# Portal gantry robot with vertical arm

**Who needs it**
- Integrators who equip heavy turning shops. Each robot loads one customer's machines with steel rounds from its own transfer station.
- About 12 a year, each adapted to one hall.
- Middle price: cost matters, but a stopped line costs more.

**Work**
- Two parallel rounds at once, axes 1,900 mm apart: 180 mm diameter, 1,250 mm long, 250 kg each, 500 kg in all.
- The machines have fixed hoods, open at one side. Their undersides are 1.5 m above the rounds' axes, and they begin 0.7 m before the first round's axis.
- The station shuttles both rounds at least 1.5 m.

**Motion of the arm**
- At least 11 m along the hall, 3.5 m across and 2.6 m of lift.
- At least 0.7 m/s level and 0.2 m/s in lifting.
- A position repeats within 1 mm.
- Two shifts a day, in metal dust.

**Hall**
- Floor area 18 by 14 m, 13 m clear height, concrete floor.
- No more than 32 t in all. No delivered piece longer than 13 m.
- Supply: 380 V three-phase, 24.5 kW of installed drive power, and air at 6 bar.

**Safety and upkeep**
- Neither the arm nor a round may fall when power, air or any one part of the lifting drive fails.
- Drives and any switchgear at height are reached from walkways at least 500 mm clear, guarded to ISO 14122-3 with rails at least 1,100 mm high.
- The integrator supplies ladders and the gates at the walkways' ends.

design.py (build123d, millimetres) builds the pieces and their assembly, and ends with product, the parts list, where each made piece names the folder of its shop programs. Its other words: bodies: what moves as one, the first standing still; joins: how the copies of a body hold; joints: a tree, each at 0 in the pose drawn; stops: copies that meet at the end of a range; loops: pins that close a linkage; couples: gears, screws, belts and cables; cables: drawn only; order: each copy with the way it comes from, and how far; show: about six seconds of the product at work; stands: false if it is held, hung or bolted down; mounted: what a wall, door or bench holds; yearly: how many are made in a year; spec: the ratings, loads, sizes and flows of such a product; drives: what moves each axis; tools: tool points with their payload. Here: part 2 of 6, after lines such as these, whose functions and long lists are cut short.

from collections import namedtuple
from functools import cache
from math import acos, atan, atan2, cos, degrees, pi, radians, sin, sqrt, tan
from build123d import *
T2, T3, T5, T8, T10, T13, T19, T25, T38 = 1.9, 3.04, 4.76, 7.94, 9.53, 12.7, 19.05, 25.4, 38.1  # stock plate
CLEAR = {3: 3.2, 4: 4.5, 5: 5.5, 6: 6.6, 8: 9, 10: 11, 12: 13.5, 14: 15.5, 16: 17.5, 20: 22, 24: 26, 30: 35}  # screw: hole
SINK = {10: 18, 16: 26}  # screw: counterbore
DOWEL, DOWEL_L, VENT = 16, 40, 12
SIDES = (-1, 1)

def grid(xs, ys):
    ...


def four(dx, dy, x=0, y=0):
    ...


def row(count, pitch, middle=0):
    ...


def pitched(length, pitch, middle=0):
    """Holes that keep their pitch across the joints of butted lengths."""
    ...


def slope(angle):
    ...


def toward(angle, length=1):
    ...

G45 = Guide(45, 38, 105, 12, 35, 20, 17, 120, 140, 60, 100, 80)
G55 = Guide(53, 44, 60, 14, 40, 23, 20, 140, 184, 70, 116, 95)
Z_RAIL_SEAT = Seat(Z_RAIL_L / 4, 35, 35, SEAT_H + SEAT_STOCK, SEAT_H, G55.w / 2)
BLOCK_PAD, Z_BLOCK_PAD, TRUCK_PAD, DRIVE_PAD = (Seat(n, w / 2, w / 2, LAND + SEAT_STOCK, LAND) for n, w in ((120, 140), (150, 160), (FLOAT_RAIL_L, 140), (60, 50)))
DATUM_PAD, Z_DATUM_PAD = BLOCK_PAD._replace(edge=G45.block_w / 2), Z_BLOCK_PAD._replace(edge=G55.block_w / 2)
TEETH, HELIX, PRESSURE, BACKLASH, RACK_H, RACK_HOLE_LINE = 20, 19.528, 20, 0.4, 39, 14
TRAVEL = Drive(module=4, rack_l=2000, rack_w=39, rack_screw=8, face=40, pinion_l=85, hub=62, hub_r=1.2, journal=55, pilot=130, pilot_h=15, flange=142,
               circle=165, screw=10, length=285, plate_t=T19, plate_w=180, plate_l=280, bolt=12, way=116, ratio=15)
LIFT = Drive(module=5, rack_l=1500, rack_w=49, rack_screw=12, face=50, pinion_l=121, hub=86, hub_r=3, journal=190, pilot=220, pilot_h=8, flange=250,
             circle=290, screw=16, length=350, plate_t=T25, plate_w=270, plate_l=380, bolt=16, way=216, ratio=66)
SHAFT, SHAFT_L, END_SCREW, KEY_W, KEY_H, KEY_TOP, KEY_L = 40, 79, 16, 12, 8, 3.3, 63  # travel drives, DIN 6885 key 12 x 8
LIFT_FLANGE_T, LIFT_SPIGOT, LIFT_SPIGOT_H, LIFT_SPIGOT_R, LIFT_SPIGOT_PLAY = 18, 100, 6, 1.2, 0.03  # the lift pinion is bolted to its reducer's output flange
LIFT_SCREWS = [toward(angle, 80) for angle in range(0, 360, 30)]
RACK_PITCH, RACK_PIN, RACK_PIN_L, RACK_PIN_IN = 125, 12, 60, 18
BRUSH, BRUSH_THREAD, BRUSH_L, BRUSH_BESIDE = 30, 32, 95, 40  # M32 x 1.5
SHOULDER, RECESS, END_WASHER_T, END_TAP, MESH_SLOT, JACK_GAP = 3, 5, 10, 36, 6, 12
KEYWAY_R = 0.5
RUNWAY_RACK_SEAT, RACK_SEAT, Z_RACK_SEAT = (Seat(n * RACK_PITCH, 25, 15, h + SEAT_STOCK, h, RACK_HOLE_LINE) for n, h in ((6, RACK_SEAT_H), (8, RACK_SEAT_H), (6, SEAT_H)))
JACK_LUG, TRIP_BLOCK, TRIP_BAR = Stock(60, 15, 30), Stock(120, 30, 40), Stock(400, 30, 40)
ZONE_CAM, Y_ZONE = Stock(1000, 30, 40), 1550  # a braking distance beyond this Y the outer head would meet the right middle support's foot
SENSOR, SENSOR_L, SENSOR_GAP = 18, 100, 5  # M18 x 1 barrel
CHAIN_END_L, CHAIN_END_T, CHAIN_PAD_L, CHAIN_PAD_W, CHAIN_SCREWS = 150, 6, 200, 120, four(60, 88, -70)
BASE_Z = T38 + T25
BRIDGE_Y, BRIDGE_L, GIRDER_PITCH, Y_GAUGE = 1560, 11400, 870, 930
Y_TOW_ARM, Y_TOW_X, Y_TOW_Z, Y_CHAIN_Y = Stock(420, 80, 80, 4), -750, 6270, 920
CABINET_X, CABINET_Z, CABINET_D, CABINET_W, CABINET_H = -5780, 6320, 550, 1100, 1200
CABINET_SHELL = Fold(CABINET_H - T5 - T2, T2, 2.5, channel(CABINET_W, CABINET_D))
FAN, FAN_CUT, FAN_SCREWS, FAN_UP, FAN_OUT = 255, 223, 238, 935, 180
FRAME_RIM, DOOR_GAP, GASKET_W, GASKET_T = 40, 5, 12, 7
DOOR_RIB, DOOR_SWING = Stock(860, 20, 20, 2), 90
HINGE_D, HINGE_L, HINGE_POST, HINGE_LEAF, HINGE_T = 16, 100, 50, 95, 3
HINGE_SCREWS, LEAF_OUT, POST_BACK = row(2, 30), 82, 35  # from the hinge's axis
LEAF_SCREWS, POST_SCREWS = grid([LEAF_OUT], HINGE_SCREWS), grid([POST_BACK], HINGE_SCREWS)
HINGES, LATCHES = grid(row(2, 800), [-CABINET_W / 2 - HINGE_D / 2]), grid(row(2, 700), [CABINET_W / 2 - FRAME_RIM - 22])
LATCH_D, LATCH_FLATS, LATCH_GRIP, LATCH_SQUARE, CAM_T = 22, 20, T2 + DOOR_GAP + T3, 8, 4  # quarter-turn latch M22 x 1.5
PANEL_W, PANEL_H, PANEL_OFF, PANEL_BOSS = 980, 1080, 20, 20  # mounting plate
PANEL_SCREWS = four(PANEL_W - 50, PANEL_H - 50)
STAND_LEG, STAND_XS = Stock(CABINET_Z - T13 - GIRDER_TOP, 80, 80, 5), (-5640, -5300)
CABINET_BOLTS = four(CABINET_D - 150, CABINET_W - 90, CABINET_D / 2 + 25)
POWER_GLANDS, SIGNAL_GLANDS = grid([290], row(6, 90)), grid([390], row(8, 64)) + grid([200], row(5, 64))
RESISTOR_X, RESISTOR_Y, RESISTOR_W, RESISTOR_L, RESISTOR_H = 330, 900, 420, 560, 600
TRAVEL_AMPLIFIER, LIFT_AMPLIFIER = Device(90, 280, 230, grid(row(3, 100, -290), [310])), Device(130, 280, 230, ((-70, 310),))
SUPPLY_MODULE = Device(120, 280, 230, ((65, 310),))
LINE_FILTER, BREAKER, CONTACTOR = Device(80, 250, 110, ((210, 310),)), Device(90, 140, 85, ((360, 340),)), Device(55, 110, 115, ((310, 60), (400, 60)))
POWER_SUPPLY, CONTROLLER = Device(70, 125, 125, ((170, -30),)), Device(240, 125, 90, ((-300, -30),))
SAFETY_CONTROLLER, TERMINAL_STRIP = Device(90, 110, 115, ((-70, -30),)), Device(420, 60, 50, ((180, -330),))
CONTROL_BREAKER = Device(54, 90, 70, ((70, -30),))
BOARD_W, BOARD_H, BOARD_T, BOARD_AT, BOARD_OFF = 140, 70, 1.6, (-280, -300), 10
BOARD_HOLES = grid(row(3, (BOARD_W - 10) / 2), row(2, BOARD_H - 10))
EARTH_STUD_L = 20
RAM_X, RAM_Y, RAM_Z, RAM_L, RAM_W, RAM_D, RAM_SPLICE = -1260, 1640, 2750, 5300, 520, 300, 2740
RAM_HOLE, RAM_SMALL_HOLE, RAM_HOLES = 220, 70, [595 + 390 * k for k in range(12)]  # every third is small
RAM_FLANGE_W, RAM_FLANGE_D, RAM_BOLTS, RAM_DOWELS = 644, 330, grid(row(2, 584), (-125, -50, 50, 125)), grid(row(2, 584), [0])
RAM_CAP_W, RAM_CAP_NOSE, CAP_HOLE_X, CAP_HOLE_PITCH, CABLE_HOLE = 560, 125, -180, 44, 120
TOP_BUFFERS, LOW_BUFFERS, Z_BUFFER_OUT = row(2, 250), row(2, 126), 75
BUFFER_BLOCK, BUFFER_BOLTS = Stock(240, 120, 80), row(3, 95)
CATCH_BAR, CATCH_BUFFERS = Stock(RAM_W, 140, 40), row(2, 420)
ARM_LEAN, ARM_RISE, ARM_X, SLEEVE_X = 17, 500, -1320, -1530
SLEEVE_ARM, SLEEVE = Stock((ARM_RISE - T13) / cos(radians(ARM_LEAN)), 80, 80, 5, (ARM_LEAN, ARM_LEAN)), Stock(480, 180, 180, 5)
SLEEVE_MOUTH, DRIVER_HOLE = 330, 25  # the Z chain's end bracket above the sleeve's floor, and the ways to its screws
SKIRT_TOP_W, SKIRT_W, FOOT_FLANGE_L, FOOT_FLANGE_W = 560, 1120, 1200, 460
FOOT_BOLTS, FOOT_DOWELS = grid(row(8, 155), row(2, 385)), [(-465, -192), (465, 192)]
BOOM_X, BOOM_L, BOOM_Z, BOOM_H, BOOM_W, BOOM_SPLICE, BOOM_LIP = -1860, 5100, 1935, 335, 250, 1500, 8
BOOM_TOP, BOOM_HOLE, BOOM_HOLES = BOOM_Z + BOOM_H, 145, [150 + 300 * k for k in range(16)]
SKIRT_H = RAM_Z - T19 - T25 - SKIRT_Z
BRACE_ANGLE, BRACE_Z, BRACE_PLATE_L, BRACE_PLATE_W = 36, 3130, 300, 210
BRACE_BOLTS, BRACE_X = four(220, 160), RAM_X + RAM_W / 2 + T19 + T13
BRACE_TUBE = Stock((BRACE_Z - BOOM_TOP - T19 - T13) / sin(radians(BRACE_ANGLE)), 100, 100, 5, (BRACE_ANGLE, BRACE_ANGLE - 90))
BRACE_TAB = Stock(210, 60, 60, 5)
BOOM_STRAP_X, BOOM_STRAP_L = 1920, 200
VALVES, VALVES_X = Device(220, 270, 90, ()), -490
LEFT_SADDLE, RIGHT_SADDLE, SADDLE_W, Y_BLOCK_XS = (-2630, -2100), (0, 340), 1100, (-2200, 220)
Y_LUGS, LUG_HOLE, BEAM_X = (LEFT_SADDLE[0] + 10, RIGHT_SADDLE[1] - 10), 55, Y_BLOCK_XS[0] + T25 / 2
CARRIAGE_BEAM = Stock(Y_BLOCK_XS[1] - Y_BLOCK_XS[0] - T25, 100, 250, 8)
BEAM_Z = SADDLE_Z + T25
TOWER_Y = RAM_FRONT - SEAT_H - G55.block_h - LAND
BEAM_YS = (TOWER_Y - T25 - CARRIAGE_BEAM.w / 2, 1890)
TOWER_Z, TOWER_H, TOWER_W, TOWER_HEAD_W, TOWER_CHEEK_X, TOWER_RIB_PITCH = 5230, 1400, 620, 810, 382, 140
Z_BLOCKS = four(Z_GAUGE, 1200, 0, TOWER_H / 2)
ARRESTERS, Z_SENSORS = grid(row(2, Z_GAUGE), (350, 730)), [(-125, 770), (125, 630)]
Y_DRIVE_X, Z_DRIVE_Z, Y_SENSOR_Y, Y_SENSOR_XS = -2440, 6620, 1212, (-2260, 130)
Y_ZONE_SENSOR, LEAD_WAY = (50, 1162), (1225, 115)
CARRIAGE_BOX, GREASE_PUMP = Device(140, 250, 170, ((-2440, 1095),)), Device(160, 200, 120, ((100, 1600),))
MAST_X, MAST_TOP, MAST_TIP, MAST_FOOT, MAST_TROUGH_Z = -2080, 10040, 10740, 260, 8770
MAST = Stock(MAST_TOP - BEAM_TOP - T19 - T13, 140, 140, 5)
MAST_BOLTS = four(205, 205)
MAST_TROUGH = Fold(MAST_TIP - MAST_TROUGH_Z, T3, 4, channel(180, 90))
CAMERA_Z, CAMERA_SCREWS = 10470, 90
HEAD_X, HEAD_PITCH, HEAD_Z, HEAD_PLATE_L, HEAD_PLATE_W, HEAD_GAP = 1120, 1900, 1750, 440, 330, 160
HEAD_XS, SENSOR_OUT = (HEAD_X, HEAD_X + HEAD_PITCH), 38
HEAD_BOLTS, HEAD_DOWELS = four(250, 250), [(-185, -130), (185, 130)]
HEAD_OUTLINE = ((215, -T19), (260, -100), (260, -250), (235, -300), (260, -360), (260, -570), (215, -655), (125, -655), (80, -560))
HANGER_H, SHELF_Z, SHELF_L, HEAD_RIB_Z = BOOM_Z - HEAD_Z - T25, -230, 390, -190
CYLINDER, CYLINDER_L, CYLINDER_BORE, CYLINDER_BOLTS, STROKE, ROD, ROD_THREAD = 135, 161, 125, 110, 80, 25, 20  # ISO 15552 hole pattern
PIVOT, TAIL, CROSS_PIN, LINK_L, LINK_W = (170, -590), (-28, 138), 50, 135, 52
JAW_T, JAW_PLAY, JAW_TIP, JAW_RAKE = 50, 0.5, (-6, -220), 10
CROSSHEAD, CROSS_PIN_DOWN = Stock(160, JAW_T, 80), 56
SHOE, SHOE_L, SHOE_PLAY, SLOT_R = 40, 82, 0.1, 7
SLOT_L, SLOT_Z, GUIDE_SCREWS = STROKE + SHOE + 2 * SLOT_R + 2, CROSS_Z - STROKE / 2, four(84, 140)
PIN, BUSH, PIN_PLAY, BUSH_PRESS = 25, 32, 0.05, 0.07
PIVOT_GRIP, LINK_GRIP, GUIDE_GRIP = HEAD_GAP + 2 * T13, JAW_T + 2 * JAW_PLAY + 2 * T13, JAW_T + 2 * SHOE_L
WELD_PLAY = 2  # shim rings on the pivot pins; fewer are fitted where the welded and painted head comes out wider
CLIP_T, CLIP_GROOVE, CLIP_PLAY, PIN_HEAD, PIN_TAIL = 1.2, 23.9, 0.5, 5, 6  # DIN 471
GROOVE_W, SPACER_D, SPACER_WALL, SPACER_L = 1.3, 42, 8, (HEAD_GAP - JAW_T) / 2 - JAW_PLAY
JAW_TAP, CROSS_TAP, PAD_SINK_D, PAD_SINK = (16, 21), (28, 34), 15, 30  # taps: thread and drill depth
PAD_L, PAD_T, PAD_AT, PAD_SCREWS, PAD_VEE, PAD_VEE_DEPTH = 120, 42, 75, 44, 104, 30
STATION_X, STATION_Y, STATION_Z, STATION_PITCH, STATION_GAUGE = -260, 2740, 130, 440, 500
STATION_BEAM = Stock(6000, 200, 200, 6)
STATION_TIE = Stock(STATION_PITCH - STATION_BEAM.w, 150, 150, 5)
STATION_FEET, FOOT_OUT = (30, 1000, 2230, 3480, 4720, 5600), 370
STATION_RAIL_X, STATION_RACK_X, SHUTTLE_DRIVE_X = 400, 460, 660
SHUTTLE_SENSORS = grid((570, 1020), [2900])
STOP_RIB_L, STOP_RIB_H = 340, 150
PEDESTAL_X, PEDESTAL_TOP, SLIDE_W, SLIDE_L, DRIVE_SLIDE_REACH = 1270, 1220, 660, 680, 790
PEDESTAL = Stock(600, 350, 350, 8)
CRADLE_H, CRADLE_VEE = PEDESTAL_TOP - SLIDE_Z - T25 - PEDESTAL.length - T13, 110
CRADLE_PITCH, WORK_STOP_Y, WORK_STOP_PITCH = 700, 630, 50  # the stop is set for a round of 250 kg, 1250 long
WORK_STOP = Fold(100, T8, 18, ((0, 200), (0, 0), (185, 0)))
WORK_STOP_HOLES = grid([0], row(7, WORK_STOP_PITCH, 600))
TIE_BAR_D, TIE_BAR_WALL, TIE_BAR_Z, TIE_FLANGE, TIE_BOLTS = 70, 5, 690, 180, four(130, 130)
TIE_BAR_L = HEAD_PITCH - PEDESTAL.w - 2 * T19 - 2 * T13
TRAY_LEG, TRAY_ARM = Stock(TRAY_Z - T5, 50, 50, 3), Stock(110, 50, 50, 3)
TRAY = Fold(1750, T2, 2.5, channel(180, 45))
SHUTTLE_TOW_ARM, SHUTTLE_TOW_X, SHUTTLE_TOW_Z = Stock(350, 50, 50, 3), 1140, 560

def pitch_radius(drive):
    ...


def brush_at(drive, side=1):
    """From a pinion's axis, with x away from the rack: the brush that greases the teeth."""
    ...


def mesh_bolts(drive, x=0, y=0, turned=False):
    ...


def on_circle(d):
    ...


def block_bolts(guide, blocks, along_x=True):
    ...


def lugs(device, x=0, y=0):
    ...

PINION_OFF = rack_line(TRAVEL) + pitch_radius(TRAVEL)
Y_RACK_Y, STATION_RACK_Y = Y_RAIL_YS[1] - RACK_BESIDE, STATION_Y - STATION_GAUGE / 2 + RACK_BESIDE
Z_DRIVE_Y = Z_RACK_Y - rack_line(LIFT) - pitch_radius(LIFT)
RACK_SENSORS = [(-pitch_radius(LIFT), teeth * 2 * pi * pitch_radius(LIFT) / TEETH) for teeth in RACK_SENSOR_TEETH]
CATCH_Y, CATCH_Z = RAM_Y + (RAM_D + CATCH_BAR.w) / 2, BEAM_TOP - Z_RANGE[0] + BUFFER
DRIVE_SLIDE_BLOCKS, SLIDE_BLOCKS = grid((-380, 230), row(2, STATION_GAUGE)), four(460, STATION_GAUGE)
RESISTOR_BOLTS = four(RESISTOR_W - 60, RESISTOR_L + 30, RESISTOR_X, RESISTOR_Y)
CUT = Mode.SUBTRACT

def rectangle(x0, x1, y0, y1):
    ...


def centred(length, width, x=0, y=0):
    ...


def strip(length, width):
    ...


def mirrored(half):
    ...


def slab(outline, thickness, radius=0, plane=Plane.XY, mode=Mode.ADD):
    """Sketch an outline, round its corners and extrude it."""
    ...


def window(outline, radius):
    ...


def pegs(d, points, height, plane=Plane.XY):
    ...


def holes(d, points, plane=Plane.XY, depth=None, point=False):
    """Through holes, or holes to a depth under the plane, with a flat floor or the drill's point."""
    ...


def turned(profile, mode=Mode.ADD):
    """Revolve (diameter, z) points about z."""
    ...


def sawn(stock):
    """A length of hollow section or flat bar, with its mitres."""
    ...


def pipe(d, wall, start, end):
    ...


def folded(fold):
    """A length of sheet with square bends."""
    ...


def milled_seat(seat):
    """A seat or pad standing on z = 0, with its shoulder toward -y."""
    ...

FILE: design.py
@cache
def make_trip_bar():
    """Target of an X or Y overtravel switch, which begins a braking distance before the buffer, and of the carriage's zone switch."""
    with BuildPart() as piece:
        sawn(TRIP_BAR)
    return piece.part


@cache
def make_zone_cam():
    """Target of a zone switch: bridge and carriage may not both stand over their cams."""
    with BuildPart() as piece:
        sawn(ZONE_CAM)
    return piece.part


# ---------------------------------------------------------------- cabinet


@cache
def make_stand_leg():
    """Raises the cabinet above the girders."""
    with BuildPart() as piece:
        sawn(STAND_LEG)
    return piece.part


@cache
def make_stand_plate():
    """Carries the cabinet and the braking resistor."""
    with BuildPart() as piece:
        slab(rectangle(0, CABINET_D, -CABINET_W / 2, RESISTOR_Y + RESISTOR_L / 2 + 40), T13, 10)
        window(centred(CABINET_D - 140, 660, CABINET_D / 2), 30)
        window(centred(CABINET_D - 200, RESISTOR_L - 100, CABINET_D / 2 + 20, RESISTOR_Y), 30)
        holes(8, CABINET_BOLTS + RESISTOR_BOLTS)
    return piece.part


@cache
def make_cabinet_shell():
    """Back and both sides, with openings for the fan and the outlet filter."""
    with BuildPart() as piece:
        folded(CABINET_SHELL)
        side = Plane.XZ.offset(-CABINET_W / 2)
        slab(centred(FAN_CUT, FAN_CUT, FAN_UP, FAN_OUT), CABINET_W, 3, side, CUT)
        holes(CLEAR[4], four(FAN_SCREWS, FAN_SCREWS, FAN_UP, FAN_OUT), side)
        hinge_screws = [(CABINET_H / 2 - T5 + z + up, CABINET_D + LATCH_GRIP - back) for z, _ in HINGES for back, up in POST_SCREWS]
        holes(CLEAR[6], hinge_screws, side.offset(CABINET_W), T2)
    return piece.part


@cache
def make_cabinet_floor():
    """Bottom of the cabinet, tapped for the cable glands."""
    with BuildPart() as piece:
        slab(strip(CABINET_D, CABINET_W), T5, 4)
        holes(CLEAR[8], CABINET_BOLTS)
        holes(32, POWER_GLANDS)  # M32 x 1.5
        holes(20, SIGNAL_GLANDS)  # M20 x 1.5
    return piece.part


@cache
def make_cabinet_roof():
    """Top of the cabinet."""
    with BuildPart() as piece:
        slab(strip(CABINET_D, CABINET_W), T2, 4)
    return piece.part


@cache
def make_cabinet_frame():
    """Front rim; it carries the gasket, and the latches' cams turn behind it."""
    with BuildPart() as piece:
        slab(centred(CABINET_H, CABINET_W), T3, 2)
        window(centred(CABINET_H - 2 * FRAME_RIM, CABINET_W - 2 * FRAME_RIM), 10)
    return piece.part


def latch_barrel(play, plane, height, mode=Mode.ADD):
    """A latch's thread with its two flats."""
    with BuildSketch(plane) as sketch:
        Circle(LATCH_D / 2 + play)
        Rectangle(LATCH_FLATS + 2 * play, 2 * LATCH_D, mode=Mode.INTERSECT)
    extrude(sketch.sketch, height, mode=mode)


@cache
def make_cabinet_door():
    """Hinged at the rear, so that it stands open along the edge of the service floor."""
    with BuildPart() as piece:
        slab(centred(CABINET_H - 10, CABINET_W - 10), T2, 6)
        for x, y in LATCHES:
            latch_barrel(0.15, Plane((x, y, 0), (0, 1, 0)), T2, CUT)
        holes(CLEAR[6], [(x + up, y + out) for x, y in HINGES for out, up in LEAF_SCREWS])
    return piece.part


@cache
def make_door_rib():
    """One side of the frame that stiffens the door."""
    with BuildPart() as piece:
        sawn(DOOR_RIB)
    return piece.part


@cache
def make_hinge_pad():
    """Backs the sheet under one half of a hinge, and takes its screws."""
    with BuildPart() as piece:
        slab(centred(20, 120), T5, 3)
        holes(6, grid([0], HINGE_SCREWS))
    return piece.part


@cache
def make_mounting_plate():
    """Carries the switchgear, amplifiers, controllers and brake board."""
    with BuildPart() as piece:
        slab(centred(PANEL_W, PANEL_H), T8, 6)
        holes(CLEAR[8], PANEL_SCREWS)
        for device in (TRAVEL_AMPLIFIER, LIFT_AMPLIFIER, SUPPLY_MODULE, LINE_FILTER, BREAKER, CONTROL_BREAKER, CONTACTOR, POWER_SUPPLY,
                       CONTROLLER, SAFETY_CONTROLLER, TERMINAL_STRIP):
            holes(5, [p for spot in device.spots for p in lugs(device, *spot)])
        holes(3, BOARD_HOLES, Plane((*BOARD_AT, 0)))
    return piece.part


@cache
def make_brake_board():
    """Switches the four motor brakes and the arresters' valve from the safety controller's 24 V."""
    with BuildPart() as piece:
        slab(centred(BOARD_W, BOARD_H), BOARD_T)
        holes(CLEAR[3], BOARD_HOLES)
    return piece.part


# ---------------------------------------------------------------- rack drives


def pinion(drive):
    """Left-hand helical teeth from z = 0, then a hub."""
    r, pressure = pitch_radius(drive), atan(slope(PRESSURE) / cos(radians(HELIX)))
    base, root, tip = r * cos(pressure), r - 1.25 * drive.module, r + drive.module
    half = pi / 2 / TEETH - BACKLASH / 2 / r + tan(pressure) - pressure
    flank = [(q, degrees(half - tan(acos(base / q)) + acos(base / q))) for q in (base + (tip - base) * (k / 5) ** 2 for k in range(6))]
    twist, step = -degrees(drive.face * slope(HELIX) / r), 360 / TEETH
    with BuildSketch() as section:
        with BuildLine():
            for middle in (k * step - twist / 2 for k in range(TEETH)):
                up, down = ([toward(middle + s * a, q) for q, a in flank] for s in SIDES)
                foot, waist, low = flank[0][1] + 2, flank[0][1] + 0.65, root + 0.2 * drive.module  # the root fillet that the hob leaves
                ThreePointArc(toward(middle - foot, root), toward(middle - waist, low), up[0])
                Spline(*up)
                ThreePointArc(up[-1], toward(middle, tip), down[-1])
                Spline(*down[::-1])
                ThreePointArc(down[0], toward(middle + waist, low), toward(middle + foot, root))
                ThreePointArc(toward(middle + foot, root), toward(middle + step / 2, root), toward(middle + step - foot, root))
        make_face()
    add(Solid.extrude_linear_with_rotation(section.face(), (0, 0, 0), (0, 0, drive.face), twist))
    pegs(drive.hub, [(0, 0)], drive.pinion_l)
    fillet(edges().filter_by(GeomType.CIRCLE).sort_by_distance((0, 0, drive.face))[0], drive.hub_r)


def mesh_plate(drive):
    """Centres the reducer by its pilot; slots along x let a jack screw set the mesh."""
    slab(centred(drive.plate_w, drive.plate_l), drive.plate_t, 12)
    turned([(0, 0), (drive.pilot, 0), (drive.pilot, drive.plate_t), (0, drive.plate_t)], CUT)
    holes(CLEAR[drive.screw], on_circle(drive.circle))
    holes(SINK[drive.screw], on_circle(drive.circle), Plane.YX, drive.screw + 1)
    with BuildSketch() as slots:
        with Locations(*mesh_bolts(drive)):
            SlotCenterToCenter(MESH_SLOT, drive.bolt + 2)
    extrude(slots.sketch, drive.plate_t, mode=CUT)


@cache
def make_travel_pinion():
    """Module 4 pinion of the X, Y and shuttle drives: keyed bore, and a recess for the end washer."""
    with BuildPart() as piece:
        pinion(TRAVEL)
        end = TRAVEL.pinion_l
        turned([(0, 0), (SHAFT + 16, 0), (SHAFT + 16, RECESS), (SHAFT, RECESS), (SHAFT, end - 1), (SHAFT + 2, end), (0, end)], CUT)
        fillet(edges().filter_by(GeomType.CIRCLE).sort_by_distance((SHAFT / 2 + 8, 0, RECESS))[0], TRAVEL.hub_r)
        slab(strip(SHAFT / 2 + KEY_TOP, KEY_W), end, KEYWAY_R, mode=CUT)
    return piece.part


@cache
def make_lift_pinion():
    """Module 5 pinion of the Z drive, in one piece with its flange and spigot, so that no key carries the ram."""
    with BuildPart() as piece:
        pinion(LIFT)
        face, back, d = LIFT.pinion_l, LIFT.pinion_l - LIFT_FLANGE_T, LIFT_SPIGOT - LIFT_SPIGOT_PLAY
        end = face + LIFT_SPIGOT_H
        turned([(0, back), (LIFT.journal, back), (LIFT.journal, face), (d, face), (d, end - 1), (d - 2, end), (0, end)])
        fillet(edges().filter_by(GeomType.CIRCLE).sort_by_distance((LIFT.hub / 2, 0, back))[0], LIFT.hub_r)
        fillet(edges().filter_by(GeomType.CIRCLE).sort_by_distance((d / 2, 0, face))[0], LIFT_SPIGOT_R)
        holes(CLEAR[12], LIFT_SCREWS)
    return piece.part


@cache
def make_travel_mesh_plate():
    """Adjustable seat of a size 142 reducer."""
    with BuildPart() as piece:
        mesh_plate(TRAVEL)
    return piece.part


@cache
def make_lift_mesh_plate():
    """Adjustable seat of the size 250 reducer."""
    with BuildPart() as piece:
        mesh_plate(LIFT)
    return piece.part


@cache
def make_travel_end_washer():
    """Draws a module 4 pinion against its shaft's shoulder."""
    with BuildPart() as piece:
        d, bore = SHAFT + 14, END_SCREW + 1
        turned([(bore, 0), (d, 0), (d, END_WASHER_T - 1), (d - 2, END_WASHER_T), (bore, END_WASHER_T)])
    return piece.part


@cache
def make_drive_pad():
    """Milled face under one screw of a mesh plate."""
    with BuildPart() as piece:
        milled_seat(DRIVE_PAD)
        holes(CLEAR[16], [(0, 0)])
    return piece.part


@cache
def make_jack_lug():
    """Holds the screw that pushes a mesh plate toward its rack."""
    with BuildPart() as piece:
        sawn(JACK_LUG)
        holes(10, [(JACK_LUG.length / 2, -2)], Plane.XZ)
    return piece.part


# ---------------------------------------------------------------- carriage and mast


@cache
def make_left_saddle():
    """Spans both girders on two blocks, and carries the Y drive and the junction box."""
    with BuildPart() as piece:
        slab(rectangle(*LEFT_SADDLE, -SADDLE_W / 2, SADDLE_W / 2), T25, 15)
        drive, (box_x, box_y) = (Y_DRIVE_X, Y_RACK_Y - PINION_OFF - BRIDGE_Y), CARRIAGE_BOX.spots[0]
        holes(CLEAR[12], block_bolts(G45, grid(Y_BLOCK_XS[:1], row(2, Y_GAUGE))))
        holes(12, mesh_bolts(TRAVEL, *drive, turned=True))
        holes(TRAVEL.way, [drive])
        holes(BRUSH_THREAD, [brush_at(TRAVEL)], Plane((*drive, 0), (0, -1, 0)))
        holes(SENSOR, [(Y_SENSOR_XS[0], Y_SENSOR_Y - BRIDGE_Y)])
        holes(5, [(box_x + y, box_y - BRIDGE_Y) for _, y in lugs(CARRIAGE_BOX)])
        window(rectangle(LEFT_SADDLE[0] + 80, Y_BLOCK_XS[0] - 60, -150, 90), 40)
    return piece.part


@cache
def make_right_saddle():
    """Spans both girders on two blocks, and carries the grease pump."""
    with BuildPart() as piece:
        slab(rectangle(*RIGHT_SADDLE, -SADDLE_W / 2, SADDLE_W / 2), T25, 15)
        holes(CLEAR[12], block_bolts(G45, grid(Y_BLOCK_XS[1:], row(2, Y_GAUGE))))
        holes(SENSOR, [(Y_SENSOR_XS[1], Y_SENSOR_Y), Y_ZONE_SENSOR], Plane((0, -BRIDGE_Y, 0)))
        holes(5, lugs(GREASE_PUMP, *GREASE_PUMP.spots[0]), Plane((0, -BRIDGE_Y, 0)))
    return piece.part


@cache
def make_saddle_rib():
    """Stands across a saddle from block to block, and takes the ends of both beams."""
    with BuildPart() as piece:
        slab(mirrored([(SADDLE_W / 2 - 20, 0), (SADDLE_W / 2 - 20, 60), (Y_GAUGE / 2 - 65, CARRIAGE_BEAM.h)]), T25)
        window(centred(50, 120, LEAD_WAY[0] - BRIDGE_Y, LEAD_WAY[1]), 20)
        holes(30, [(y - BRIDGE_Y, CARRIAGE_BEAM.h / 2) for y in BEAM_YS])  # vents
    return piece.part


@cache
def make_carriage_beam():
    """Joins the saddles in front of the ram and behind it."""
    with BuildPart() as piece:
        sawn(CARRIAGE_BEAM)
    return piece.part


@cache
def make_tower_plate():
    """Holds the ram's four blocks and four fall arresters."""
    with BuildPart() as piece:
        neck = BEAM_Z - TOWER_Z
        slab(mirrored([(TOWER_W / 2, 0), (TOWER_W / 2, neck - 150), (TOWER_HEAD_W / 2, neck - 20), (TOWER_HEAD_W / 2, TOWER_H)]), T25, 15)
        holes(CLEAR[14], block_bolts(G55, Z_BLOCKS + ARRESTERS, along_x=False))
        holes(SENSOR, Z_SENSORS)
    return piece.part


@cache
def make_z_block_pad():
    """Milled face for a size 55 block or a fall arrester."""
    with BuildPart() as piece:
        milled_seat(Z_BLOCK_PAD)
        holes(CLEAR[14], four(G55.along, G55.across))
    return piece.part


@cache
def make_z_datum_pad():
    """The same on the master rail; the boom's moment presses the block against its shoulder."""
    with BuildPart() as piece:
        milled_seat(Z_DATUM_PAD)
        holes(CLEAR[14], four(G55.along, G55.across))
    return piece.part


@cache
def make_tower_rib():
    """Backs the tower plate under the front beam; the outer two stand behind the guide blocks."""
    with BuildPart() as piece:
        slab([(0, 30), (20, 30), (85, 500), (85, BEAM_Z - TOWER_Z), (0, BEAM_Z - TOWER_Z)], T25)
    return piece.part


@cache
def make_tower_cheek():
    """Closes the tower on the ram's left."""
    with BuildPart() as piece:
        depth = BEAM_YS[1] - CARRIAGE_BEAM.w / 2 - TOWER_Y
        slab([(0, 0), (depth, 0), (depth, CARRIAGE_BEAM.h), (120, TOWER_Z + TOWER_H - BEAM_Z - 20), (0, TOWER_Z + TOWER_H - BEAM_Z - 20)], T13)
    return piece.part


@cache
def make_drive_cheek():
    """Closes the tower on the ram's right, and carries the Z drive."""
    with BuildPart() as piece:
        depth, drive = BEAM_YS[1] - CARRIAGE_BEAM.w / 2 - TOWER_Y, (Z_DRIVE_Y - TOWER_Y, Z_DRIVE_Z - BEAM_Z)
        top = drive[1] + LIFT.plate_l / 2 + 15
        slab([(0, 0), (depth, 0), (depth, top), (140, top), (0, TOWER_Z + TOWER_H - BEAM_Z)], T25)
        holes(LIFT.way, [drive])
        holes(16, mesh_bolts(LIFT, *drive))
        downward = Plane((*drive, 0), (-1, 0, 0))
        holes(BRUSH_THREAD, [brush_at(LIFT)], downward)
        holes(SENSOR, RACK_SENSORS, downward)
    return piece.part


@cache
def make_tower_strike():
    """Stiffens the tower's top and bottom edge; its tongue meets the ram's buffers between the rails."""
    with BuildPart() as piece:
        slab(mirrored([(TOWER_W / 2, -T25 - 60), (TOWER_W / 2, 0), (170, 0), (170, 57)]), T19, 8)
    return piece.part


@cache
def make_buffer_lug():
    """Stands on a saddle or slide and holds a buffer."""
    with BuildPart() as piece:
        slab(rectangle(-50, 50, 0, 100), T25, 5)
        holes(12, [(0, LUG_HOLE)])
    return piece.part


@cache
def make_y_tow_arm():
    """Takes the moving end of the Y chain along."""
    with BuildPart() as piece:
        sawn(Y_TOW_ARM)
    return piece.part


@cache
def make_chain_pad():
    """Tapped pad for an end bracket of an energy chain."""
    with BuildPart() as piece:
        slab(strip(-CHAIN_PAD_L, CHAIN_PAD_W), T10, 8)
        holes(6, CHAIN_SCREWS)
    return piece.part


@cache
def make_mast_seat():
    """Lies across the carriage beams under the mast."""
    with BuildPart() as piece:
        slab(rectangle(-MAST_FOOT / 2, MAST_FOOT / 2, BEAM_YS[0] - 20 - RAM_Y, BEAM_YS[1] + 20 - RAM_Y), T19, 10)
        holes(16, MAST_BOLTS)
    return piece.part


@cache
def make_mast_foot():
    """Flange of the cable mast."""
    with BuildPart() as piece:
        slab(centred(MAST_FOOT, MAST_FOOT), T13, 15)
        holes(CLEAR[16], MAST_BOLTS)
    return piece.part


@cache
def make_mast():
    """Holds the Z chain's trough above the carriage."""
    with BuildPart() as piece:
        sawn(MAST)
    return piece.part


@cache
def make_mast_trough():
    """Guides the standing run of the Z chain."""
    with BuildPart() as piece:
        folded(MAST_TROUGH)
        holes(CLEAR[5], grid(row(2, CAMERA_SCREWS, CAMERA_Z - MAST_TROUGH_Z), [0]))
    return piece.part


# ---------------- ram; plates are butt-welded from lengths that the laser takes


def ram_face(start, end):
    """A length of the ram's front: a small opening, then two large ones."""
    slab(strip(end - start, RAM_W), T8)
    for k, x in enumerate(RAM_HOLES):
        if start < x < end:
            holes(RAM_HOLE if k % 3 else RAM_SMALL_HOLE, [(x - start, 0)])


@cache
def make_lower_ram_face():
    """Front of the ram under its splice."""
    with BuildPart() as piece:
        ram_face(0, RAM_SPLICE)
    return piece.part


@cache
def make_upper_ram_face():
    """Front of the ram above its splice."""
    with BuildPart() as piece:
        ram_face(RAM_SPLICE, RAM_L)
    return piece.part


@cache
def make_ram_back():
    """Half of the ram's back."""
    with BuildPart() as piece:
        slab(strip(RAM_L / 2, RAM_W), T8)
    return piece.part


@cache
def make_ram_side():
    """Half of a side of the ram."""
    with BuildPart() as piece:
        slab(strip(RAM_L / 2, RAM_D - 2 * T8), T8)
    return piece.part


@cache
def make_ram_diaphragm():
    """Keeps the ram square, and lets its cables through."""
    with BuildPart() as piece:
        slab(centred(RAM_W - 2 * T8, RAM_D - 2 * T8), T8, 15)
        window(centred(RAM_W - 200, RAM_D - 150), 50)
    return piece.part


@cache
def make_ram_flange():
    """Lower end of the ram; it passes through the tower."""
    with BuildPart() as piece:
        slab(centred(RAM_FLANGE_W, RAM_FLANGE_D), T19, 10)
        holes(CLEAR[20], RAM_BOLTS)
        holes(DOWEL, RAM_DOWELS)
        holes(CABLE_HOLE, [(0, 0)])
    return piece.part


@cache
def make_ram_cap():
    """Top of the ram; the buffers under its nose back up the catch bar, and two glands carry the hanging lines."""
    with BuildPart() as piece:
        slab(rectangle(-RAM_CAP_W / 2, RAM_CAP_W / 2, -RAM_D / 2 - RAM_CAP_NOSE, RAM_FLANGE_D / 2), T19, 15)
        holes(12, grid(TOP_BUFFERS, [-RAM_D / 2 - Z_BUFFER_OUT]))
        holes(12, TIE_BOLTS, Plane((ARM_X - RAM_X, 0, 0)))  # for the sleeve's arm
        holes(20, grid([CAP_HOLE_X], row(2, CAP_HOLE_PITCH)))  # M20 x 1.5
    return piece.part


@cache
def make_z_rail_seat():
    """Welded strip under a size 55 rail, which lies against its shoulder."""
    with BuildPart() as piece:
        milled_seat(Z_RAIL_SEAT)
        holes(G55.screw, grid(pitched(Z_RAIL_SEAT.length, G55.pitch), [0]))
    return piece.part


@cache
def make_z_rack_seat():
    """Welded strip under the Z rack; a pin in it takes the ram's weight off the screws."""
    with BuildPart() as piece:
        milled_seat(Z_RACK_SEAT)
        holes(LIFT.rack_screw, grid(pitched(Z_RACK_SEAT.length, RACK_PITCH), [0]))
        holes(RACK_PIN, [(0, 0)])
    return piece.part


@cache
def make_buffer_pad():
    """Tapped pad for the buffer block."""
    with BuildPart() as piece:
        slab(centred(BUFFER_BLOCK.length + 30, BUFFER_BLOCK.h + 10), T25, 8)
        holes(16, grid(BUFFER_BOLTS, [0]))
    return piece.part


@cache
def make_buffer_block():
    """Carries the two buffers that end the lift; screwed on once the ram is in its guides."""
    with BuildPart() as piece:
        sawn(BUFFER_BLOCK)
        holes(CLEAR[16], [(BUFFER_BLOCK.length / 2 + x, 0) for x in BUFFER_BOLTS], Plane.XZ)
        holes(12, [(BUFFER_BLOCK.length / 2 + x, T25 + BUFFER_BLOCK.w / 2 - Z_BUFFER_OUT) for x in LOW_BUFFERS])
    return piece.part


@cache
def make_catch_bar():
    """Across the ram's back; its buffers land on the carriage before the heads reach the floor."""
    with BuildPart() as piece:
        sawn(CATCH_BAR)
        holes(12, [(CATCH_BAR.length / 2 + x, BEAM_YS[1] - CATCH_Y) for x in CATCH_BUFFERS])
    return piece.part


@cache
def make_catch_rib():
    """Leads the catch bar's load into a side of the ram."""
    with BuildPart() as piece:
        slab([(0, 0), (CATCH_BAR.w, 0), (CATCH_BAR.w, 15), (15, 220), (0, 220)], T13)
    return piece.part


@cache
def make_sleeve_arm():
    """Leaning post from the ram's cap to the chain sleeve."""
    with BuildPart() as piece:
        sawn(SLEEVE_ARM)
    return piece.part


@cache
def make_sleeve_floor():
    """Joins arm and sleeve; the cables leave through its slot."""
    with BuildPart() as piece:
        slab(rectangle(-SLEEVE.w / 2 - 8, SLEEVE.w / 2 + 25, -SLEEVE.h / 2 - 8, SLEEVE.h / 2 + 8), T8, 12)
        window(centred(70, 140, -40), 20)
    return piece.part


@cache
def make_chain_sleeve():
    """Holds the moving end of the Z chain; a driver reaches its screws through the wall that faces the mast."""
    with BuildPart() as piece:
        sawn(SLEEVE)
        holes(DRIVER_HOLE, CHAIN_SCREWS, Plane((SLEEVE_MOUTH, 0, 0)), SLEEVE.h)
    return piece.part


@cache
def make_skirt_top():
    """Upper flange of the ram's flared foot."""
    with BuildPart() as piece:
        slab(centred(RAM_FLANGE_W, RAM_FLANGE_D), T25, 10)
        holes(20, RAM_BOLTS)
        holes(DOWEL, RAM_DOWELS)
        holes(CABLE_HOLE, [(0, 0)])
    return piece.part


@cache
def make_skirt_face():
    """Front or back of the flared foot."""
    with BuildPart() as piece:
        slab(mirrored([(SKIRT_W / 2, 0), (SKIRT_TOP_W / 2, SKIRT_H)]), T8)
        holes(25, grid(row(2, 730), [100]))
    return piece.part


@cache
def make_skirt_side():
    """Sloping side of the flared foot."""
    with BuildPart() as piece:
        flare = (SKIRT_W - SKIRT_TOP_W) / 2
        slab(strip(sqrt(flare ** 2 + SKIRT_H ** 2) - T8 * flare / SKIRT_H, RAM_D - 2 * T8), T8)
    return piece.part


@cache
def make_skirt_flange():
    """Lower flange of the flared foot."""
    with BuildPart() as piece:
        slab(centred(FOOT_FLANGE_L, FOOT_FLANGE_W), T19, 15)
        holes(CLEAR[24], FOOT_BOLTS)
        holes(DOWEL, FOOT_DOWELS)
        window(centred(SKIRT_W - 200, BOOM_W - 70), 60)
    return piece.part


# ---------------- boom and brace; plates are butt-welded from lengths that the laser takes


def boom_web(start, end):
    slab(strip(end - start, BOOM_H - 2 * T8), T8)
    holes(BOOM_HOLE, [(x - start, 0) for x in BOOM_HOLES if start < x < end])


@cache
def make_boom_root_web():
    """Side of the boom under the ram, tapped for the valve terminal."""
    with BuildPart() as piece:
        boom_web(0, BOOM_SPLICE)
        holes(5, lugs(VALVES, VALVES_X - BOOM_X))
    return piece.part


@cache
def make_boom_web():
    """Side of the boom's overhang."""
    with BuildPart() as piece:
        boom_web(BOOM_SPLICE, BOOM_L)
    return piece.part


@cache
def make_boom_top():
    """Top of the boom from its root; its splice is staggered from the webs'."""
    with BuildPart() as piece:
        slab(strip(BOOM_L - BOOM_SPLICE, BOOM_W + 2 * BOOM_LIP), T8)
        holes(CABLE_HOLE, [(RAM_X - BOOM_X, 0)])
    return piece.part


@cache
def make_boom_bottom():
    """Bottom of the boom from its root."""
    with BuildPart() as piece:
        slab(strip(BOOM_L - BOOM_SPLICE, BOOM_W + 2 * BOOM_LIP), T8)
        holes(CABLE_HOLE, [(HEAD_X - BOOM_X, 0)])
    return piece.part


@cache
def make_boom_tip_top():
    """Top of the boom's tip."""
    with BuildPart() as piece:
        slab(strip(BOOM_SPLICE, BOOM_W + 2 * BOOM_LIP), T8)
    return piece.part


@cache
def make_boom_tip_bottom():
    """Bottom of the boom's tip."""
    with BuildPart() as piece:
        slab(strip(BOOM_SPLICE, BOOM_W + 2 * BOOM_LIP), T8)
        holes(CABLE_HOLE, [(HEAD_X + HEAD_PITCH - BOOM_X - BOOM_L + BOOM_SPLICE, 0)])
    return piece.part


@cache
def make_boom_strap():
    """Doubling plate under the boom between the heads."""
    with BuildPart() as piece:
        slab(centred(BOOM_STRAP_L, BOOM_W - 10), T13, 10)
    return piece.part


@cache
def make_boom_diaphragm():
    """Keeps the boom square, and lets hoses and cables through."""
    with BuildPart() as piece:
        slab(centred(BOOM_W - 2 * T8, BOOM_H - 2 * T8), T8, 12)
        holes(BOOM_HOLE, [(0, 0)])
    return piece.part

@cache
def make_boom_pad():
    """Tapped flange on the boom's root."""
    with BuildPart() as piece:
        slab(centred(FOOT_FLANGE_L, FOOT_FLANGE_W), T25, 15)
        holes(24, FOOT_BOLTS)
        holes(DOWEL, FOOT_DOWELS)
        window(centred(SKIRT_W - 200, BOOM_W - 70), 60)
    return piece.part


@cache
def make_brace_tube():
    """Diagonal from the ram to the boom."""
    with BuildPart() as piece:
        sawn(BRACE_TUBE)
    return piece.part


@cache
def make_brace_plate():
    """End plate of the brace."""
    with BuildPart() as piece:
        slab(centred(BRACE_PLATE_L, BRACE_PLATE_W), T13, 12)
        holes(CLEAR[16], BRACE_BOLTS + [(0, 0)])  # the middle one is a vent
    return piece.part


@cache
def make_brace_pad():
    """Tapped pad for the brace, on the ram and on the boom."""
    with BuildPart() as piece:
        slab(centred(BRACE_PLATE_L, BRACE_PLATE_W), T19, 12)
        holes(16, BRACE_BOLTS)
    return piece.part


@cache
def make_brace_tab():
    """Stub above the brace; it carries no load."""
    with BuildPart() as piece:
        sawn(BRACE_TAB)
    return piece.part


@cache
def make_hanger_web():
    """Front or back of the inner head's bracket."""
    with BuildPart() as piece:
        slab(rectangle(-HEAD_PLATE_L / 2, HEAD_PLATE_L / 2, 0, HANGER_H), T13)
        holes(45, [(0, HANGER_H / 2 + 15)])
        holes(20, grid(row(2, 290), [50]))
    return piece.part


@cache
def make_hanger_end():
    """End of the inner head's bracket."""
    with BuildPart() as piece:
        slab(rectangle(T13 - BOOM_W / 2, BOOM_W / 2 - T13, 0, HANGER_H), T13)
    return piece.part


@cache
def make_yoke_plate():
    """Top of the outer head's bracket."""
    with BuildPart() as piece:
        slab(centred(HEAD_PLATE_L, HEAD_PLATE_W - 30), T19, 10)
        holes(CABLE_HOLE, [(0, 0)])
    return piece.part


@cache
def make_yoke_leg():
    """One of four legs of the outer head's bracket, which is open in the middle."""
    with BuildPart() as piece:
        slab([(30, 0), (HEAD_PLATE_L / 2 - 5, 0), (HEAD_PLATE_L / 2 - 15, 50), (140, HANGER_H - T19), (45, HANGER_H - T19)], T19)
    return piece.part


@cache
def make_hanger_flange():
    """Mounting face for a head."""
    with BuildPart() as piece:
        slab(centred(HEAD_PLATE_L + 20, HEAD_PLATE_W), T25, 15)
        holes(16, HEAD_BOLTS)
        holes(DOWEL, HEAD_DOWELS)
        holes(CABLE_HOLE, [(0, 0)])
    return piece.part


# ---------------------------------------------------------------- heads


@cache
def make_head_plate():
    """Top of a head; the cylinder goes in through its window."""
    with BuildPart() as piece:
        slab(centred(HEAD_PLATE_L + 20, HEAD_PLATE_W), T19, 15)
        holes(CLEAR[16], HEAD_BOLTS)
        holes(DOWEL, HEAD_DOWELS)
        window(centred(CYLINDER + 60, CYLINDER + 10), 10)
    return piece.part


@cache
def make_head_cheek():
    """Front or back of a head, with the jaws' pivots and an opening for the crosshead's shoe."""
    with BuildPart() as piece:
        slab(mirrored(HEAD_OUTLINE), T13, 25)
        holes(PIN, mirrored([PIVOT]))
        window(centred(SHOE + 12, SLOT_L + 12, 0, SLOT_Z), 10)
        holes(8, GUIDE_SCREWS, Plane((0, SLOT_Z, 0)))
    return piece.part


@cache
def make_guide_plate():
    """Set in line with the piston rod and screwed to a cheek; its slot takes the crosshead's side load."""
    with BuildPart() as piece:
        slab(centred(110, SLOT_L + 40), T13, 10)
        window(centred(SHOE, SLOT_L), SLOT_R)
        holes(CLEAR[8], GUIDE_SCREWS)
    return piece.part


@cache
def make_guide_shoe():
    """Sits on the crosshead's middle pin and slides in a guide plate."""
    with BuildPart() as piece:
        slab(strip(SHOE_L, SHOE - SHOE_PLAY), SHOE, 1)
        holes(PIN, [(0, SHOE / 2)], Plane.YZ)
    return piece.part


@cache
def make_head_wall():
    """Side of a head round the cylinder."""
    with BuildPart() as piece:
        slab(strip(-SHELF_Z, HEAD_GAP), T8)
    return piece.part


@cache
def make_head_shelf():
    """Carries the cylinder by its rod end."""
    with BuildPart() as piece:
        slab(centred(SHELF_L, HEAD_GAP), T19)
        holes(CLEAR[12], four(CYLINDER_BOLTS, CYLINDER_BOLTS))
        holes(ROD + 15, [(0, 0)])
    return piece.part


@cache
def make_head_rib():
    """Band across a cheek; its lug holds the part sensor."""
    with BuildPart() as piece:
        slab(mirrored([(250, 0), (250, 18), (60, 18), (35, 65)]), T19)
        holes(SENSOR, [(0, SENSOR_OUT)])
    return piece.part


@cache
def make_jaw_spacer():
    """Sleeve on the pivot pin that keeps a jaw in the middle of its head."""
    with BuildPart() as piece:
        pipe(SPACER_D, SPACER_WALL, 0, SPACER_L)
    return piece.part


def pad_seat():
    """The jaw's inner face, with x toward the pivot and z out of the jaw."""
    along = Vector(toward(90 + JAW_RAKE))
    return Plane(Vector(*JAW_TIP, JAW_T / 2) + along * PAD_AT, along, Vector(toward(180 + JAW_RAKE)))


@cache
def make_jaw():
    """Lever about the origin: its tail takes the links and its tip a pad."""
    with BuildPart() as piece:
        heel = Vector(JAW_TIP) + Vector(toward(90 + JAW_RAKE, (JAW_TIP[0] - TAIL[0] + 32) / sin(radians(JAW_RAKE))))
        slab([JAW_TIP, (30, JAW_TIP[1]), (60, -130), (60, 10), (TAIL[0] + 32, TAIL[1] + 32), (heel.X, TAIL[1] + 32), (heel.X, heel.Y)], JAW_T, 15)
        holes(BUSH, [(0, 0), TAIL])
        holes(8, grid(row(2, PAD_SCREWS), [0]), pad_seat(), JAW_TAP[0])
        holes(6.8, grid(row(2, PAD_SCREWS), [0]), pad_seat(), JAW_TAP[1], point=True)
    return piece.part


@cache
def make_jaw_pad():
    """Vee of 120 degrees that reaches under a round of 176 to 182; other work takes other pads."""
    with BuildPart() as piece:
        slab([*mirrored([(PAD_VEE / 2, PAD_T), (PAD_L / 2, PAD_T), (PAD_L / 2, 0)])[::-1], (0, PAD_T - PAD_VEE_DEPTH)], JAW_T)
        fillet(piece.edges().filter_by(Axis.Z).sort_by_distance((0, PAD_T - PAD_VEE_DEPTH, 0))[0], 12)
        face = Plane((0, PAD_T, JAW_T / 2), (1, 0, 0), (0, 1, 0))
        holes(CLEAR[8], grid(row(2, PAD_SCREWS), [0]), face)
        holes(PAD_SINK_D, grid(row(2, PAD_SCREWS), [0]), face, PAD_SINK)
    return piece.part


@cache
def make_crosshead():
    """Screwed on the piston rod; it takes the links of both jaws, and between them the pin of its guide shoes."""
    with BuildPart() as piece:
        sawn(CROSSHEAD)
        holes(BUSH, grid(row(2, 2 * CROSS_PIN, CROSSHEAD.length / 2), [CROSSHEAD.h / 2 - CROSS_PIN_DOWN]), Plane.XZ)
        holes(PIN, [(CROSSHEAD.length / 2, CROSSHEAD.h / 2 - CROSS_PIN_DOWN)], Plane.XZ)
        top = Plane((CROSSHEAD.length / 2, 0, CROSSHEAD.h / 2))
        holes(ROD_THREAD, [(0, 0)], top, CROSS_TAP[0])  # M20 x 1.5
        holes(ROD_THREAD - 1.5, [(0, 0)], top, CROSS_TAP[1], point=True)
    return piece.part


@cache
def make_toggle_link():
    """Spreads a jaw's tail as the crosshead goes down."""
    with BuildPart() as piece:
        with BuildSketch():
            SlotCenterPoint((LINK_L / 2, 0), (LINK_L, 0), LINK_W)
        extrude(amount=T13)
        holes(PIN, [(0, 0), (LINK_L, 0)])
    return piece.part


def pin_profile(grip):
    """A headed pin from z = 0, with its circlip groove; the running play comes off the pin."""
    d, groove, end = PIN - PIN_PLAY, grip + CLIP_PLAY, grip + PIN_TAIL
    return [(0, -PIN_HEAD), (PIN + 8, -PIN_HEAD), (PIN + 8, 0), (d, 0), (d, groove), (CLIP_GROOVE, groove),
            (CLIP_GROOVE, groove + GROOVE_W), (d, groove + GROOVE_W), (d, end - 1), (d - 2, end), (0, end)]


@cache
def make_pivot_pin():
    """A jaw's pivot."""
    with BuildPart() as piece:
        turned(pin_profile(PIVOT_GRIP + WELD_PLAY))
    return piece.part


@cache
def make_link_pin():
    """Joins a pair of links to the crosshead or a jaw."""
    with BuildPart() as piece:
        turned(pin_profile(LINK_GRIP))
    return piece.part


@cache
def make_guide_pin():
    """Carries the crosshead's two shoes."""
    with BuildPart() as piece:
        turned(pin_profile(GUIDE_GRIP))
    return piece.part


@cache
def make_bush():
    """Pressed into a jaw or the crosshead."""
    with BuildPart() as piece:
        d, bore = BUSH + BUSH_PRESS, PIN + BUSH_PRESS  # the bore closes to size as it is pressed in
        turned([(bore, 0), (d, 0), (d, JAW_T - 1.5), (d - 1, JAW_T), (bore + 1, JAW_T), (bore, JAW_T - 0.5)])
    return piece.part


# ---------------------------------------------------------------- transfer station


@cache
def make_station_beam():
    """Long member of the floor frame."""
    with BuildPart() as piece:
        sawn(STATION_BEAM)
    return piece.part


@cache
def make_station_tie():
    """Cross member of the floor frame."""
    with BuildPart() as piece:
        sawn(STATION_TIE)
    return piece.part


@cache
def make_foot_bar():
    """Lies under both beams and takes two levelling feet."""
    with BuildPart() as piece:
        slab(centred(100, 2 * FOOT_OUT + 80), T25, 15)
        holes(24, grid([0], row(2, 2 * FOOT_OUT)))
    return piece.part


@cache
def make_stop_rib():
    """Backs an end stop of the shuttle."""
    with BuildPart() as piece:
        slab([(0, 0), (STOP_RIB_L, 0), (STOP_RIB_L, 15), (60, STOP_RIB_H), (0, STOP_RIB_H)], T19)
    return piece.part


@cache
def make_tray_leg():
    """Leg of the cable tray."""
    with BuildPart() as piece:
        sawn(TRAY_LEG)
    return piece.part


@cache
def make_tray_shoe():
    """Sole of a tray leg."""
    with BuildPart() as piece:
        slab(centred(70, 70), T5, 5)
    return piece.part


@cache
def make_tray_arm():
    """Joins a tray leg to the frame."""
    with BuildPart() as piece:
        sawn(TRAY_ARM)
    return piece.part


@cache
def make_tray():
    """Carries the shuttle's cable chain in front of the frame."""
    with BuildPart() as piece:
        folded(TRAY)
    return piece.part


@cache
def make_drive_slide():
    """Carries the left pedestal and the shuttle's drive."""
    with BuildPart() as piece:
        slab(rectangle(-DRIVE_SLIDE_REACH, SLIDE_L / 2, -SLIDE_W / 2, SLIDE_W / 2), T25, 15)
        drive = SHUTTLE_DRIVE_X - PEDESTAL_X, STATION_RACK_Y + PINION_OFF - STATION_Y
        holes(CLEAR[12], block_bolts(G45, DRIVE_SLIDE_BLOCKS))
        holes(12, mesh_bolts(TRAVEL, *drive, turned=True))
        holes(TRAVEL.way, [drive])
        holes(SENSOR, SHUTTLE_SENSORS, Plane((-PEDESTAL_X, -STATION_Y, 0)))
        holes(PEDESTAL.w - 70, [(0, 0)])
    return piece.part


@cache
def make_slide():
    """Carries the right pedestal."""
    with BuildPart() as piece:
        slab(centred(SLIDE_L, SLIDE_W), T25, 15)
        holes(CLEAR[12], block_bolts(G45, SLIDE_BLOCKS))
        holes(PEDESTAL.w - 70, [(0, 0)])
    return piece.part


@cache
def make_pedestal():
    """Post that holds the work at the heads' height."""
    with BuildPart() as piece:
        sawn(PEDESTAL)
    return piece.part


@cache
def make_pedestal_top():
    """Closes a pedestal and carries its two vees; the tongue at its rear takes the work stop."""
    with BuildPart() as piece:
        end, tongue = CRADLE_PITCH / 2 + 30, WORK_STOP.length / 2 + 10
        slab(mirrored([(PEDESTAL.w / 2, -end), (PEDESTAL.w / 2, end), (tongue, end), (tongue, WORK_STOP_HOLES[-1][1] + 50)]), T13, 2 * PEDESTAL.wall)
        holes(12, WORK_STOP_HOLES)
    return piece.part


@cache
def make_cradle():
    """Vee in which the work lies."""
    with BuildPart() as piece:
        slab([*mirrored([(CRADLE_VEE, CRADLE_H), (PEDESTAL.w / 2 - 20, CRADLE_H), (PEDESTAL.w / 2 - 10, 0)])[::-1], (0, CRADLE_H - CRADLE_VEE)], T19, 6)
    return piece.part


@cache
def make_work_stop():
    """The work's end lies against it; a slot and a row of holes set it for other lengths."""
    with BuildPart() as piece:
        folded(WORK_STOP)
        window(centred(14, 2 * WORK_STOP_PITCH + 14, WORK_STOP.length / 2, 110), 6)
    return piece.part


@cache
def make_shuttle_tow_arm():
    """Takes the moving end of the station's chain along."""
    with BuildPart() as piece:
        sawn(SHUTTLE_TOW_ARM)
    return piece.part


@cache
def make_tie_pad():
    """Tapped pad on a pedestal for the tie bar."""
    with BuildPart() as piece:
        slab(centred(TIE_FLANGE + 20, TIE_FLANGE + 20), T19, 15)
        holes(12, TIE_BOLTS)
    return piece.part


@cache
def make_tie_flange():
    """End plate of the tie bar, and foot of the chain sleeve's arm."""
    with BuildPart() as piece:
        slab(centred(TIE_FLANGE, TIE_FLANGE), T13, 15)
        holes(CLEAR[12], TIE_BOLTS + [(0, 0)])  # the middle one is a vent
    return piece.part


@cache
def make_tie_bar():
    """Keeps the pedestals as far apart as the heads."""
    with BuildPart() as piece:
        pipe(TIE_BAR_D, TIE_BAR_WALL, 0, TIE_BAR_L)
    return piece.part


# ---------------------------------------------------------------- bought fasteners


CAP_HEAD = {3: (5.5, 2.5), 4: (7, 3), 5: (8.5, 4), 6: (10, 5), 8: (13, 6), 10: (16, 8), 12: (18, 10), 14: (21, 12), 16: (24, 14), 20: (30, 17)}  # head, key
HEX_HEAD = {10: (16, 6.4), 12: (18, 7.5), 16: (24, 10), 20: (30, 12.5), 24: (36, 15)}  # across flats, height


def hexagon(flats, z, height, mode=Mode.ADD):
    slab([toward(a, flats / sqrt(3)) for a in range(0, 360, 60)], height, plane=Plane.XY.offset(z), mode=mode)


@cache
def make_cap_screw(d, length):
    """ISO 4762."""
    head, key = CAP_HEAD[d]
    with BuildPart() as piece:
        turned([(0, -length), (d, -length), (d, 0), (head, 0), (head, d), (0, d)])
        hexagon(key, 0.45 * d, d, CUT)
    return piece.part


@cache
def make_bolt(d, length):
    """ISO 4017."""
    flats, height = HEX_HEAD[d]
    with BuildPart() as piece:
        pegs(d, [(0, 0)], length, Plane.YX)
        hexagon(flats, 0, height)
    return piece.part


@cache
def make_anchor_stud():
    """Foundation anchor with its washer and nut."""
    with BuildPart() as piece:
        turned([(0, -BASE_Z), (30, -BASE_Z), (30, 0), (56, 0), (56, 4), (30, 4), (30, 65), (0, 65)])  # the 370 bonded in the concrete are left off
        hexagon(46, 4, 25)
    return piece.part


@cache
def make_nut_m20():
    """ISO 4032."""
    with BuildPart() as piece:
        hexagon(30, 0, 18)
        holes(20, [(0, 0)])
    return piece.part


@cache
def make_nut_m24():
    """ISO 4032."""
    with BuildPart() as piece:
        hexagon(36, 0, 21.5)
        holes(24, [(0, 0)])
    return piece.part


@cache
def make_rod_nut():
    """ISO 4035; locks the crosshead."""
    with BuildPart() as piece:
        hexagon(30, 0, 10)
        holes(ROD_THREAD, [(0, 0)])
    return piece.part


@cache
def make_jack_nut():
    """ISO 4035; locks a jack screw."""
    with BuildPart() as piece:
        hexagon(16, 0, 5)
        holes(10, [(0, 0)])
    return piece.part


@cache
def make_lock_nut_m4():
    """ISO 10511."""
    with BuildPart() as piece:
        hexagon(7, 0, 3.2)
        pegs(6.6, [(0, 0)], 5)
        holes(4, [(0, 0)])
    return piece.part


@cache
def make_lock_nut_m5():
    """ISO 10511."""
    with BuildPart() as piece:
        hexagon(8, 0, 4.7)
        pegs(7.5, [(0, 0)], 6.2)
        holes(5, [(0, 0)])
    return piece.part


@cache
def make_door_gasket():
    """Drawn free; the door squeezes it by 29 per cent."""
    with BuildPart() as piece:
        slab(centred(CABINET_H - 2 * (FRAME_RIM - GASKET_W), CABINET_W - 2 * (FRAME_RIM - GASKET_W)), GASKET_T, 10 + GASKET_W)
        window(centred(CABINET_H - 2 * FRAME_RIM, CABINET_W - 2 * FRAME_RIM), 10)
    return piece.part


@cache
def make_earth_stud():
    """Earths a weldment."""
    with BuildPart() as piece:
        turned([(0, 0), (20, 0), (20, 3), (8, 3), (8, EARTH_STUD_L), (0, EARTH_STUD_L)])
        hexagon(13, 3, 10)
    return piece.part


@cache
def make_washer_m12():
    """ISO 7089."""
    with BuildPart() as piece:
        turned(rectangle(13, 24, 0, 2.5))
    return piece.part


@cache
def make_washer_m16():
    """ISO 7089."""
    with BuildPart() as piece:
        turned(rectangle(17, 30, 0, 3))
    return piece.part


@cache
def make_dowel(d, length):
    """ISO 2338."""
    with BuildPart() as piece:
        turned([(0, 0), (0.8 * d, 0), (d, 0.1 * d), (d, length - 0.1 * d), (0.8 * d, length), (0, length)])
    return piece.part


@cache
def make_circlip():
    """DIN 471."""
    with BuildPart() as piece:
        turned(rectangle(CLIP_GROOVE, PIN + 5, 0, CLIP_T))
        slab(strip(PIN, 3), CLIP_T, mode=CUT)
    return piece.part


@cache
def make_pivot_shims():
    """DIN 988; as many as take up the pin's end play."""
    with BuildPart() as piece:
        turned(rectangle(PIN + 0.1, PIN + 10, 0, WELD_PLAY))  # the stack is drawn as one ring
    return piece.part


@cache
def make_panel_boss():
    """Stands the mounting plate off the cabinet's back."""
    with BuildPart() as piece:
        turned([(0, 0), (PANEL_BOSS, 0), (PANEL_BOSS, PANEL_OFF), (8, PANEL_OFF), (8, 2), (0, 2)])
    return piece.part


@cache
def make_board_spacer():
    """Stands the brake board off the mounting plate."""
    with BuildPart() as piece:
        hexagon(5.5, 0, BOARD_OFF)
        pegs(3, [(0, 0)], 6, Plane.YX)
        holes(3, [(0, 0)], Plane.XY.offset(BOARD_OFF), BOARD_OFF - 2)
    return piece.part


@cache
def make_hinge_post():
    """Fixed half of a door hinge, about z: pin, outer knuckles, leaf and stop; x points out of the cabinet."""
    with BuildPart() as piece:
        r, end, knuckle = HINGE_D / 2, HINGE_L / 2, HINGE_L / 4
        turned([(0, -end), (HINGE_D, -end), (HINGE_D, -knuckle), (8, -knuckle), (8, knuckle + 0.2), (HINGE_D, knuckle + 0.2), (HINGE_D, end), (0, end)])
        for z in (-end, knuckle + 2):
            slab(rectangle(-HINGE_POST, 0, -r, HINGE_T - r), knuckle - 2, plane=Plane.XY.offset(z))
            slab(rectangle(0, 18, HINGE_T, r), knuckle - 2, plane=Plane.XY.offset(z))
        slab(rectangle(-HINGE_POST, -r - 4, -r, HINGE_T - r), HINGE_L, plane=Plane.XY.offset(-end))
        slab(rectangle(r + 2, 18, HINGE_T, r), HINGE_L, plane=Plane.XY.offset(-end))
        holes(CLEAR[6], [(-back, up) for back, up in POST_SCREWS], Plane.XZ)
    return piece.part


@cache
def make_hinge_leaf():
    """Its moving half."""
    with BuildPart() as piece:
        turned(rectangle(8.1, HINGE_D, -HINGE_L / 4, HINGE_L / 4))
        slab(rectangle(0, HINGE_T, -HINGE_LEAF, -5), HINGE_L / 2, plane=Plane.XY.offset(-HINGE_L / 4))
        holes(CLEAR[6], [(-out, up) for out, up in LEAF_SCREWS], Plane.YZ)
    return piece.part


@cache
def make_latch_housing():
    """Its collar lies on the door at z = 0, and has a stop at each end of the quarter turn."""
    with BuildPart() as piece:
        pegs(30, [(0, 0)], 4)
        latch_barrel(0, Plane.XY.offset(-LATCH_GRIP + 0.2), LATCH_GRIP)
        for stop in (rectangle(9, 13, -6, -2), rectangle(-6, -2, 9, 13)):
            slab(stop, 8)
        holes(14, [(0, 0)])
    return piece.part


@cache
def make_latch_handle():
    """T-handle, with a nose between the stops and a square for the cam."""
    with BuildPart() as piece:
        turned([(0, -LATCH_GRIP), (13.9, -LATCH_GRIP), (13.9, 4), (17, 4), (17, 30), (0, 30)])
        slab(strip(13, 4), 4, plane=Plane.XY.offset(4))
        slab(centred(80, 18), 12, 6, Plane.XY.offset(28))
        end = Plane.YX.offset(LATCH_GRIP)
        slab(centred(LATCH_SQUARE - 0.1, LATCH_SQUARE - 0.1), CAM_T - 0.5, plane=end)
        holes(6, [(0, 0)], end.offset(CAM_T), 16)
    return piece.part


@cache
def make_latch_nut():
    """Clamps a latch in the door."""
    with BuildPart() as piece:
        hexagon(27, 0, 5)
        holes(LATCH_D, [(0, 0)])
    return piece.part


@cache
def make_latch_cam():
    """Its ramps ride onto the back of the rim and draw the door against its gasket."""
    with BuildPart() as piece:
        slab(mirrored([(10, -CAM_T), (10, -2.5), (3, 0)]), 50, plane=Plane.YZ.offset(-10))
        slab(centred(LATCH_SQUARE, LATCH_SQUARE), CAM_T, plane=Plane.YX, mode=CUT)
    return piece.part


@cache
def make_levelling_foot():
    """Carries the station."""
    with BuildPart() as piece:
        turned([(0, 0), (160, 0), (160, 12), (50, 35), (24, 35), (24, 190), (0, 190)])
        hexagon(36, STATION_Z - T25 - 19, 19)
        holes(CLEAR[12], grid(row(2, 130), [0]))
    return piece.part
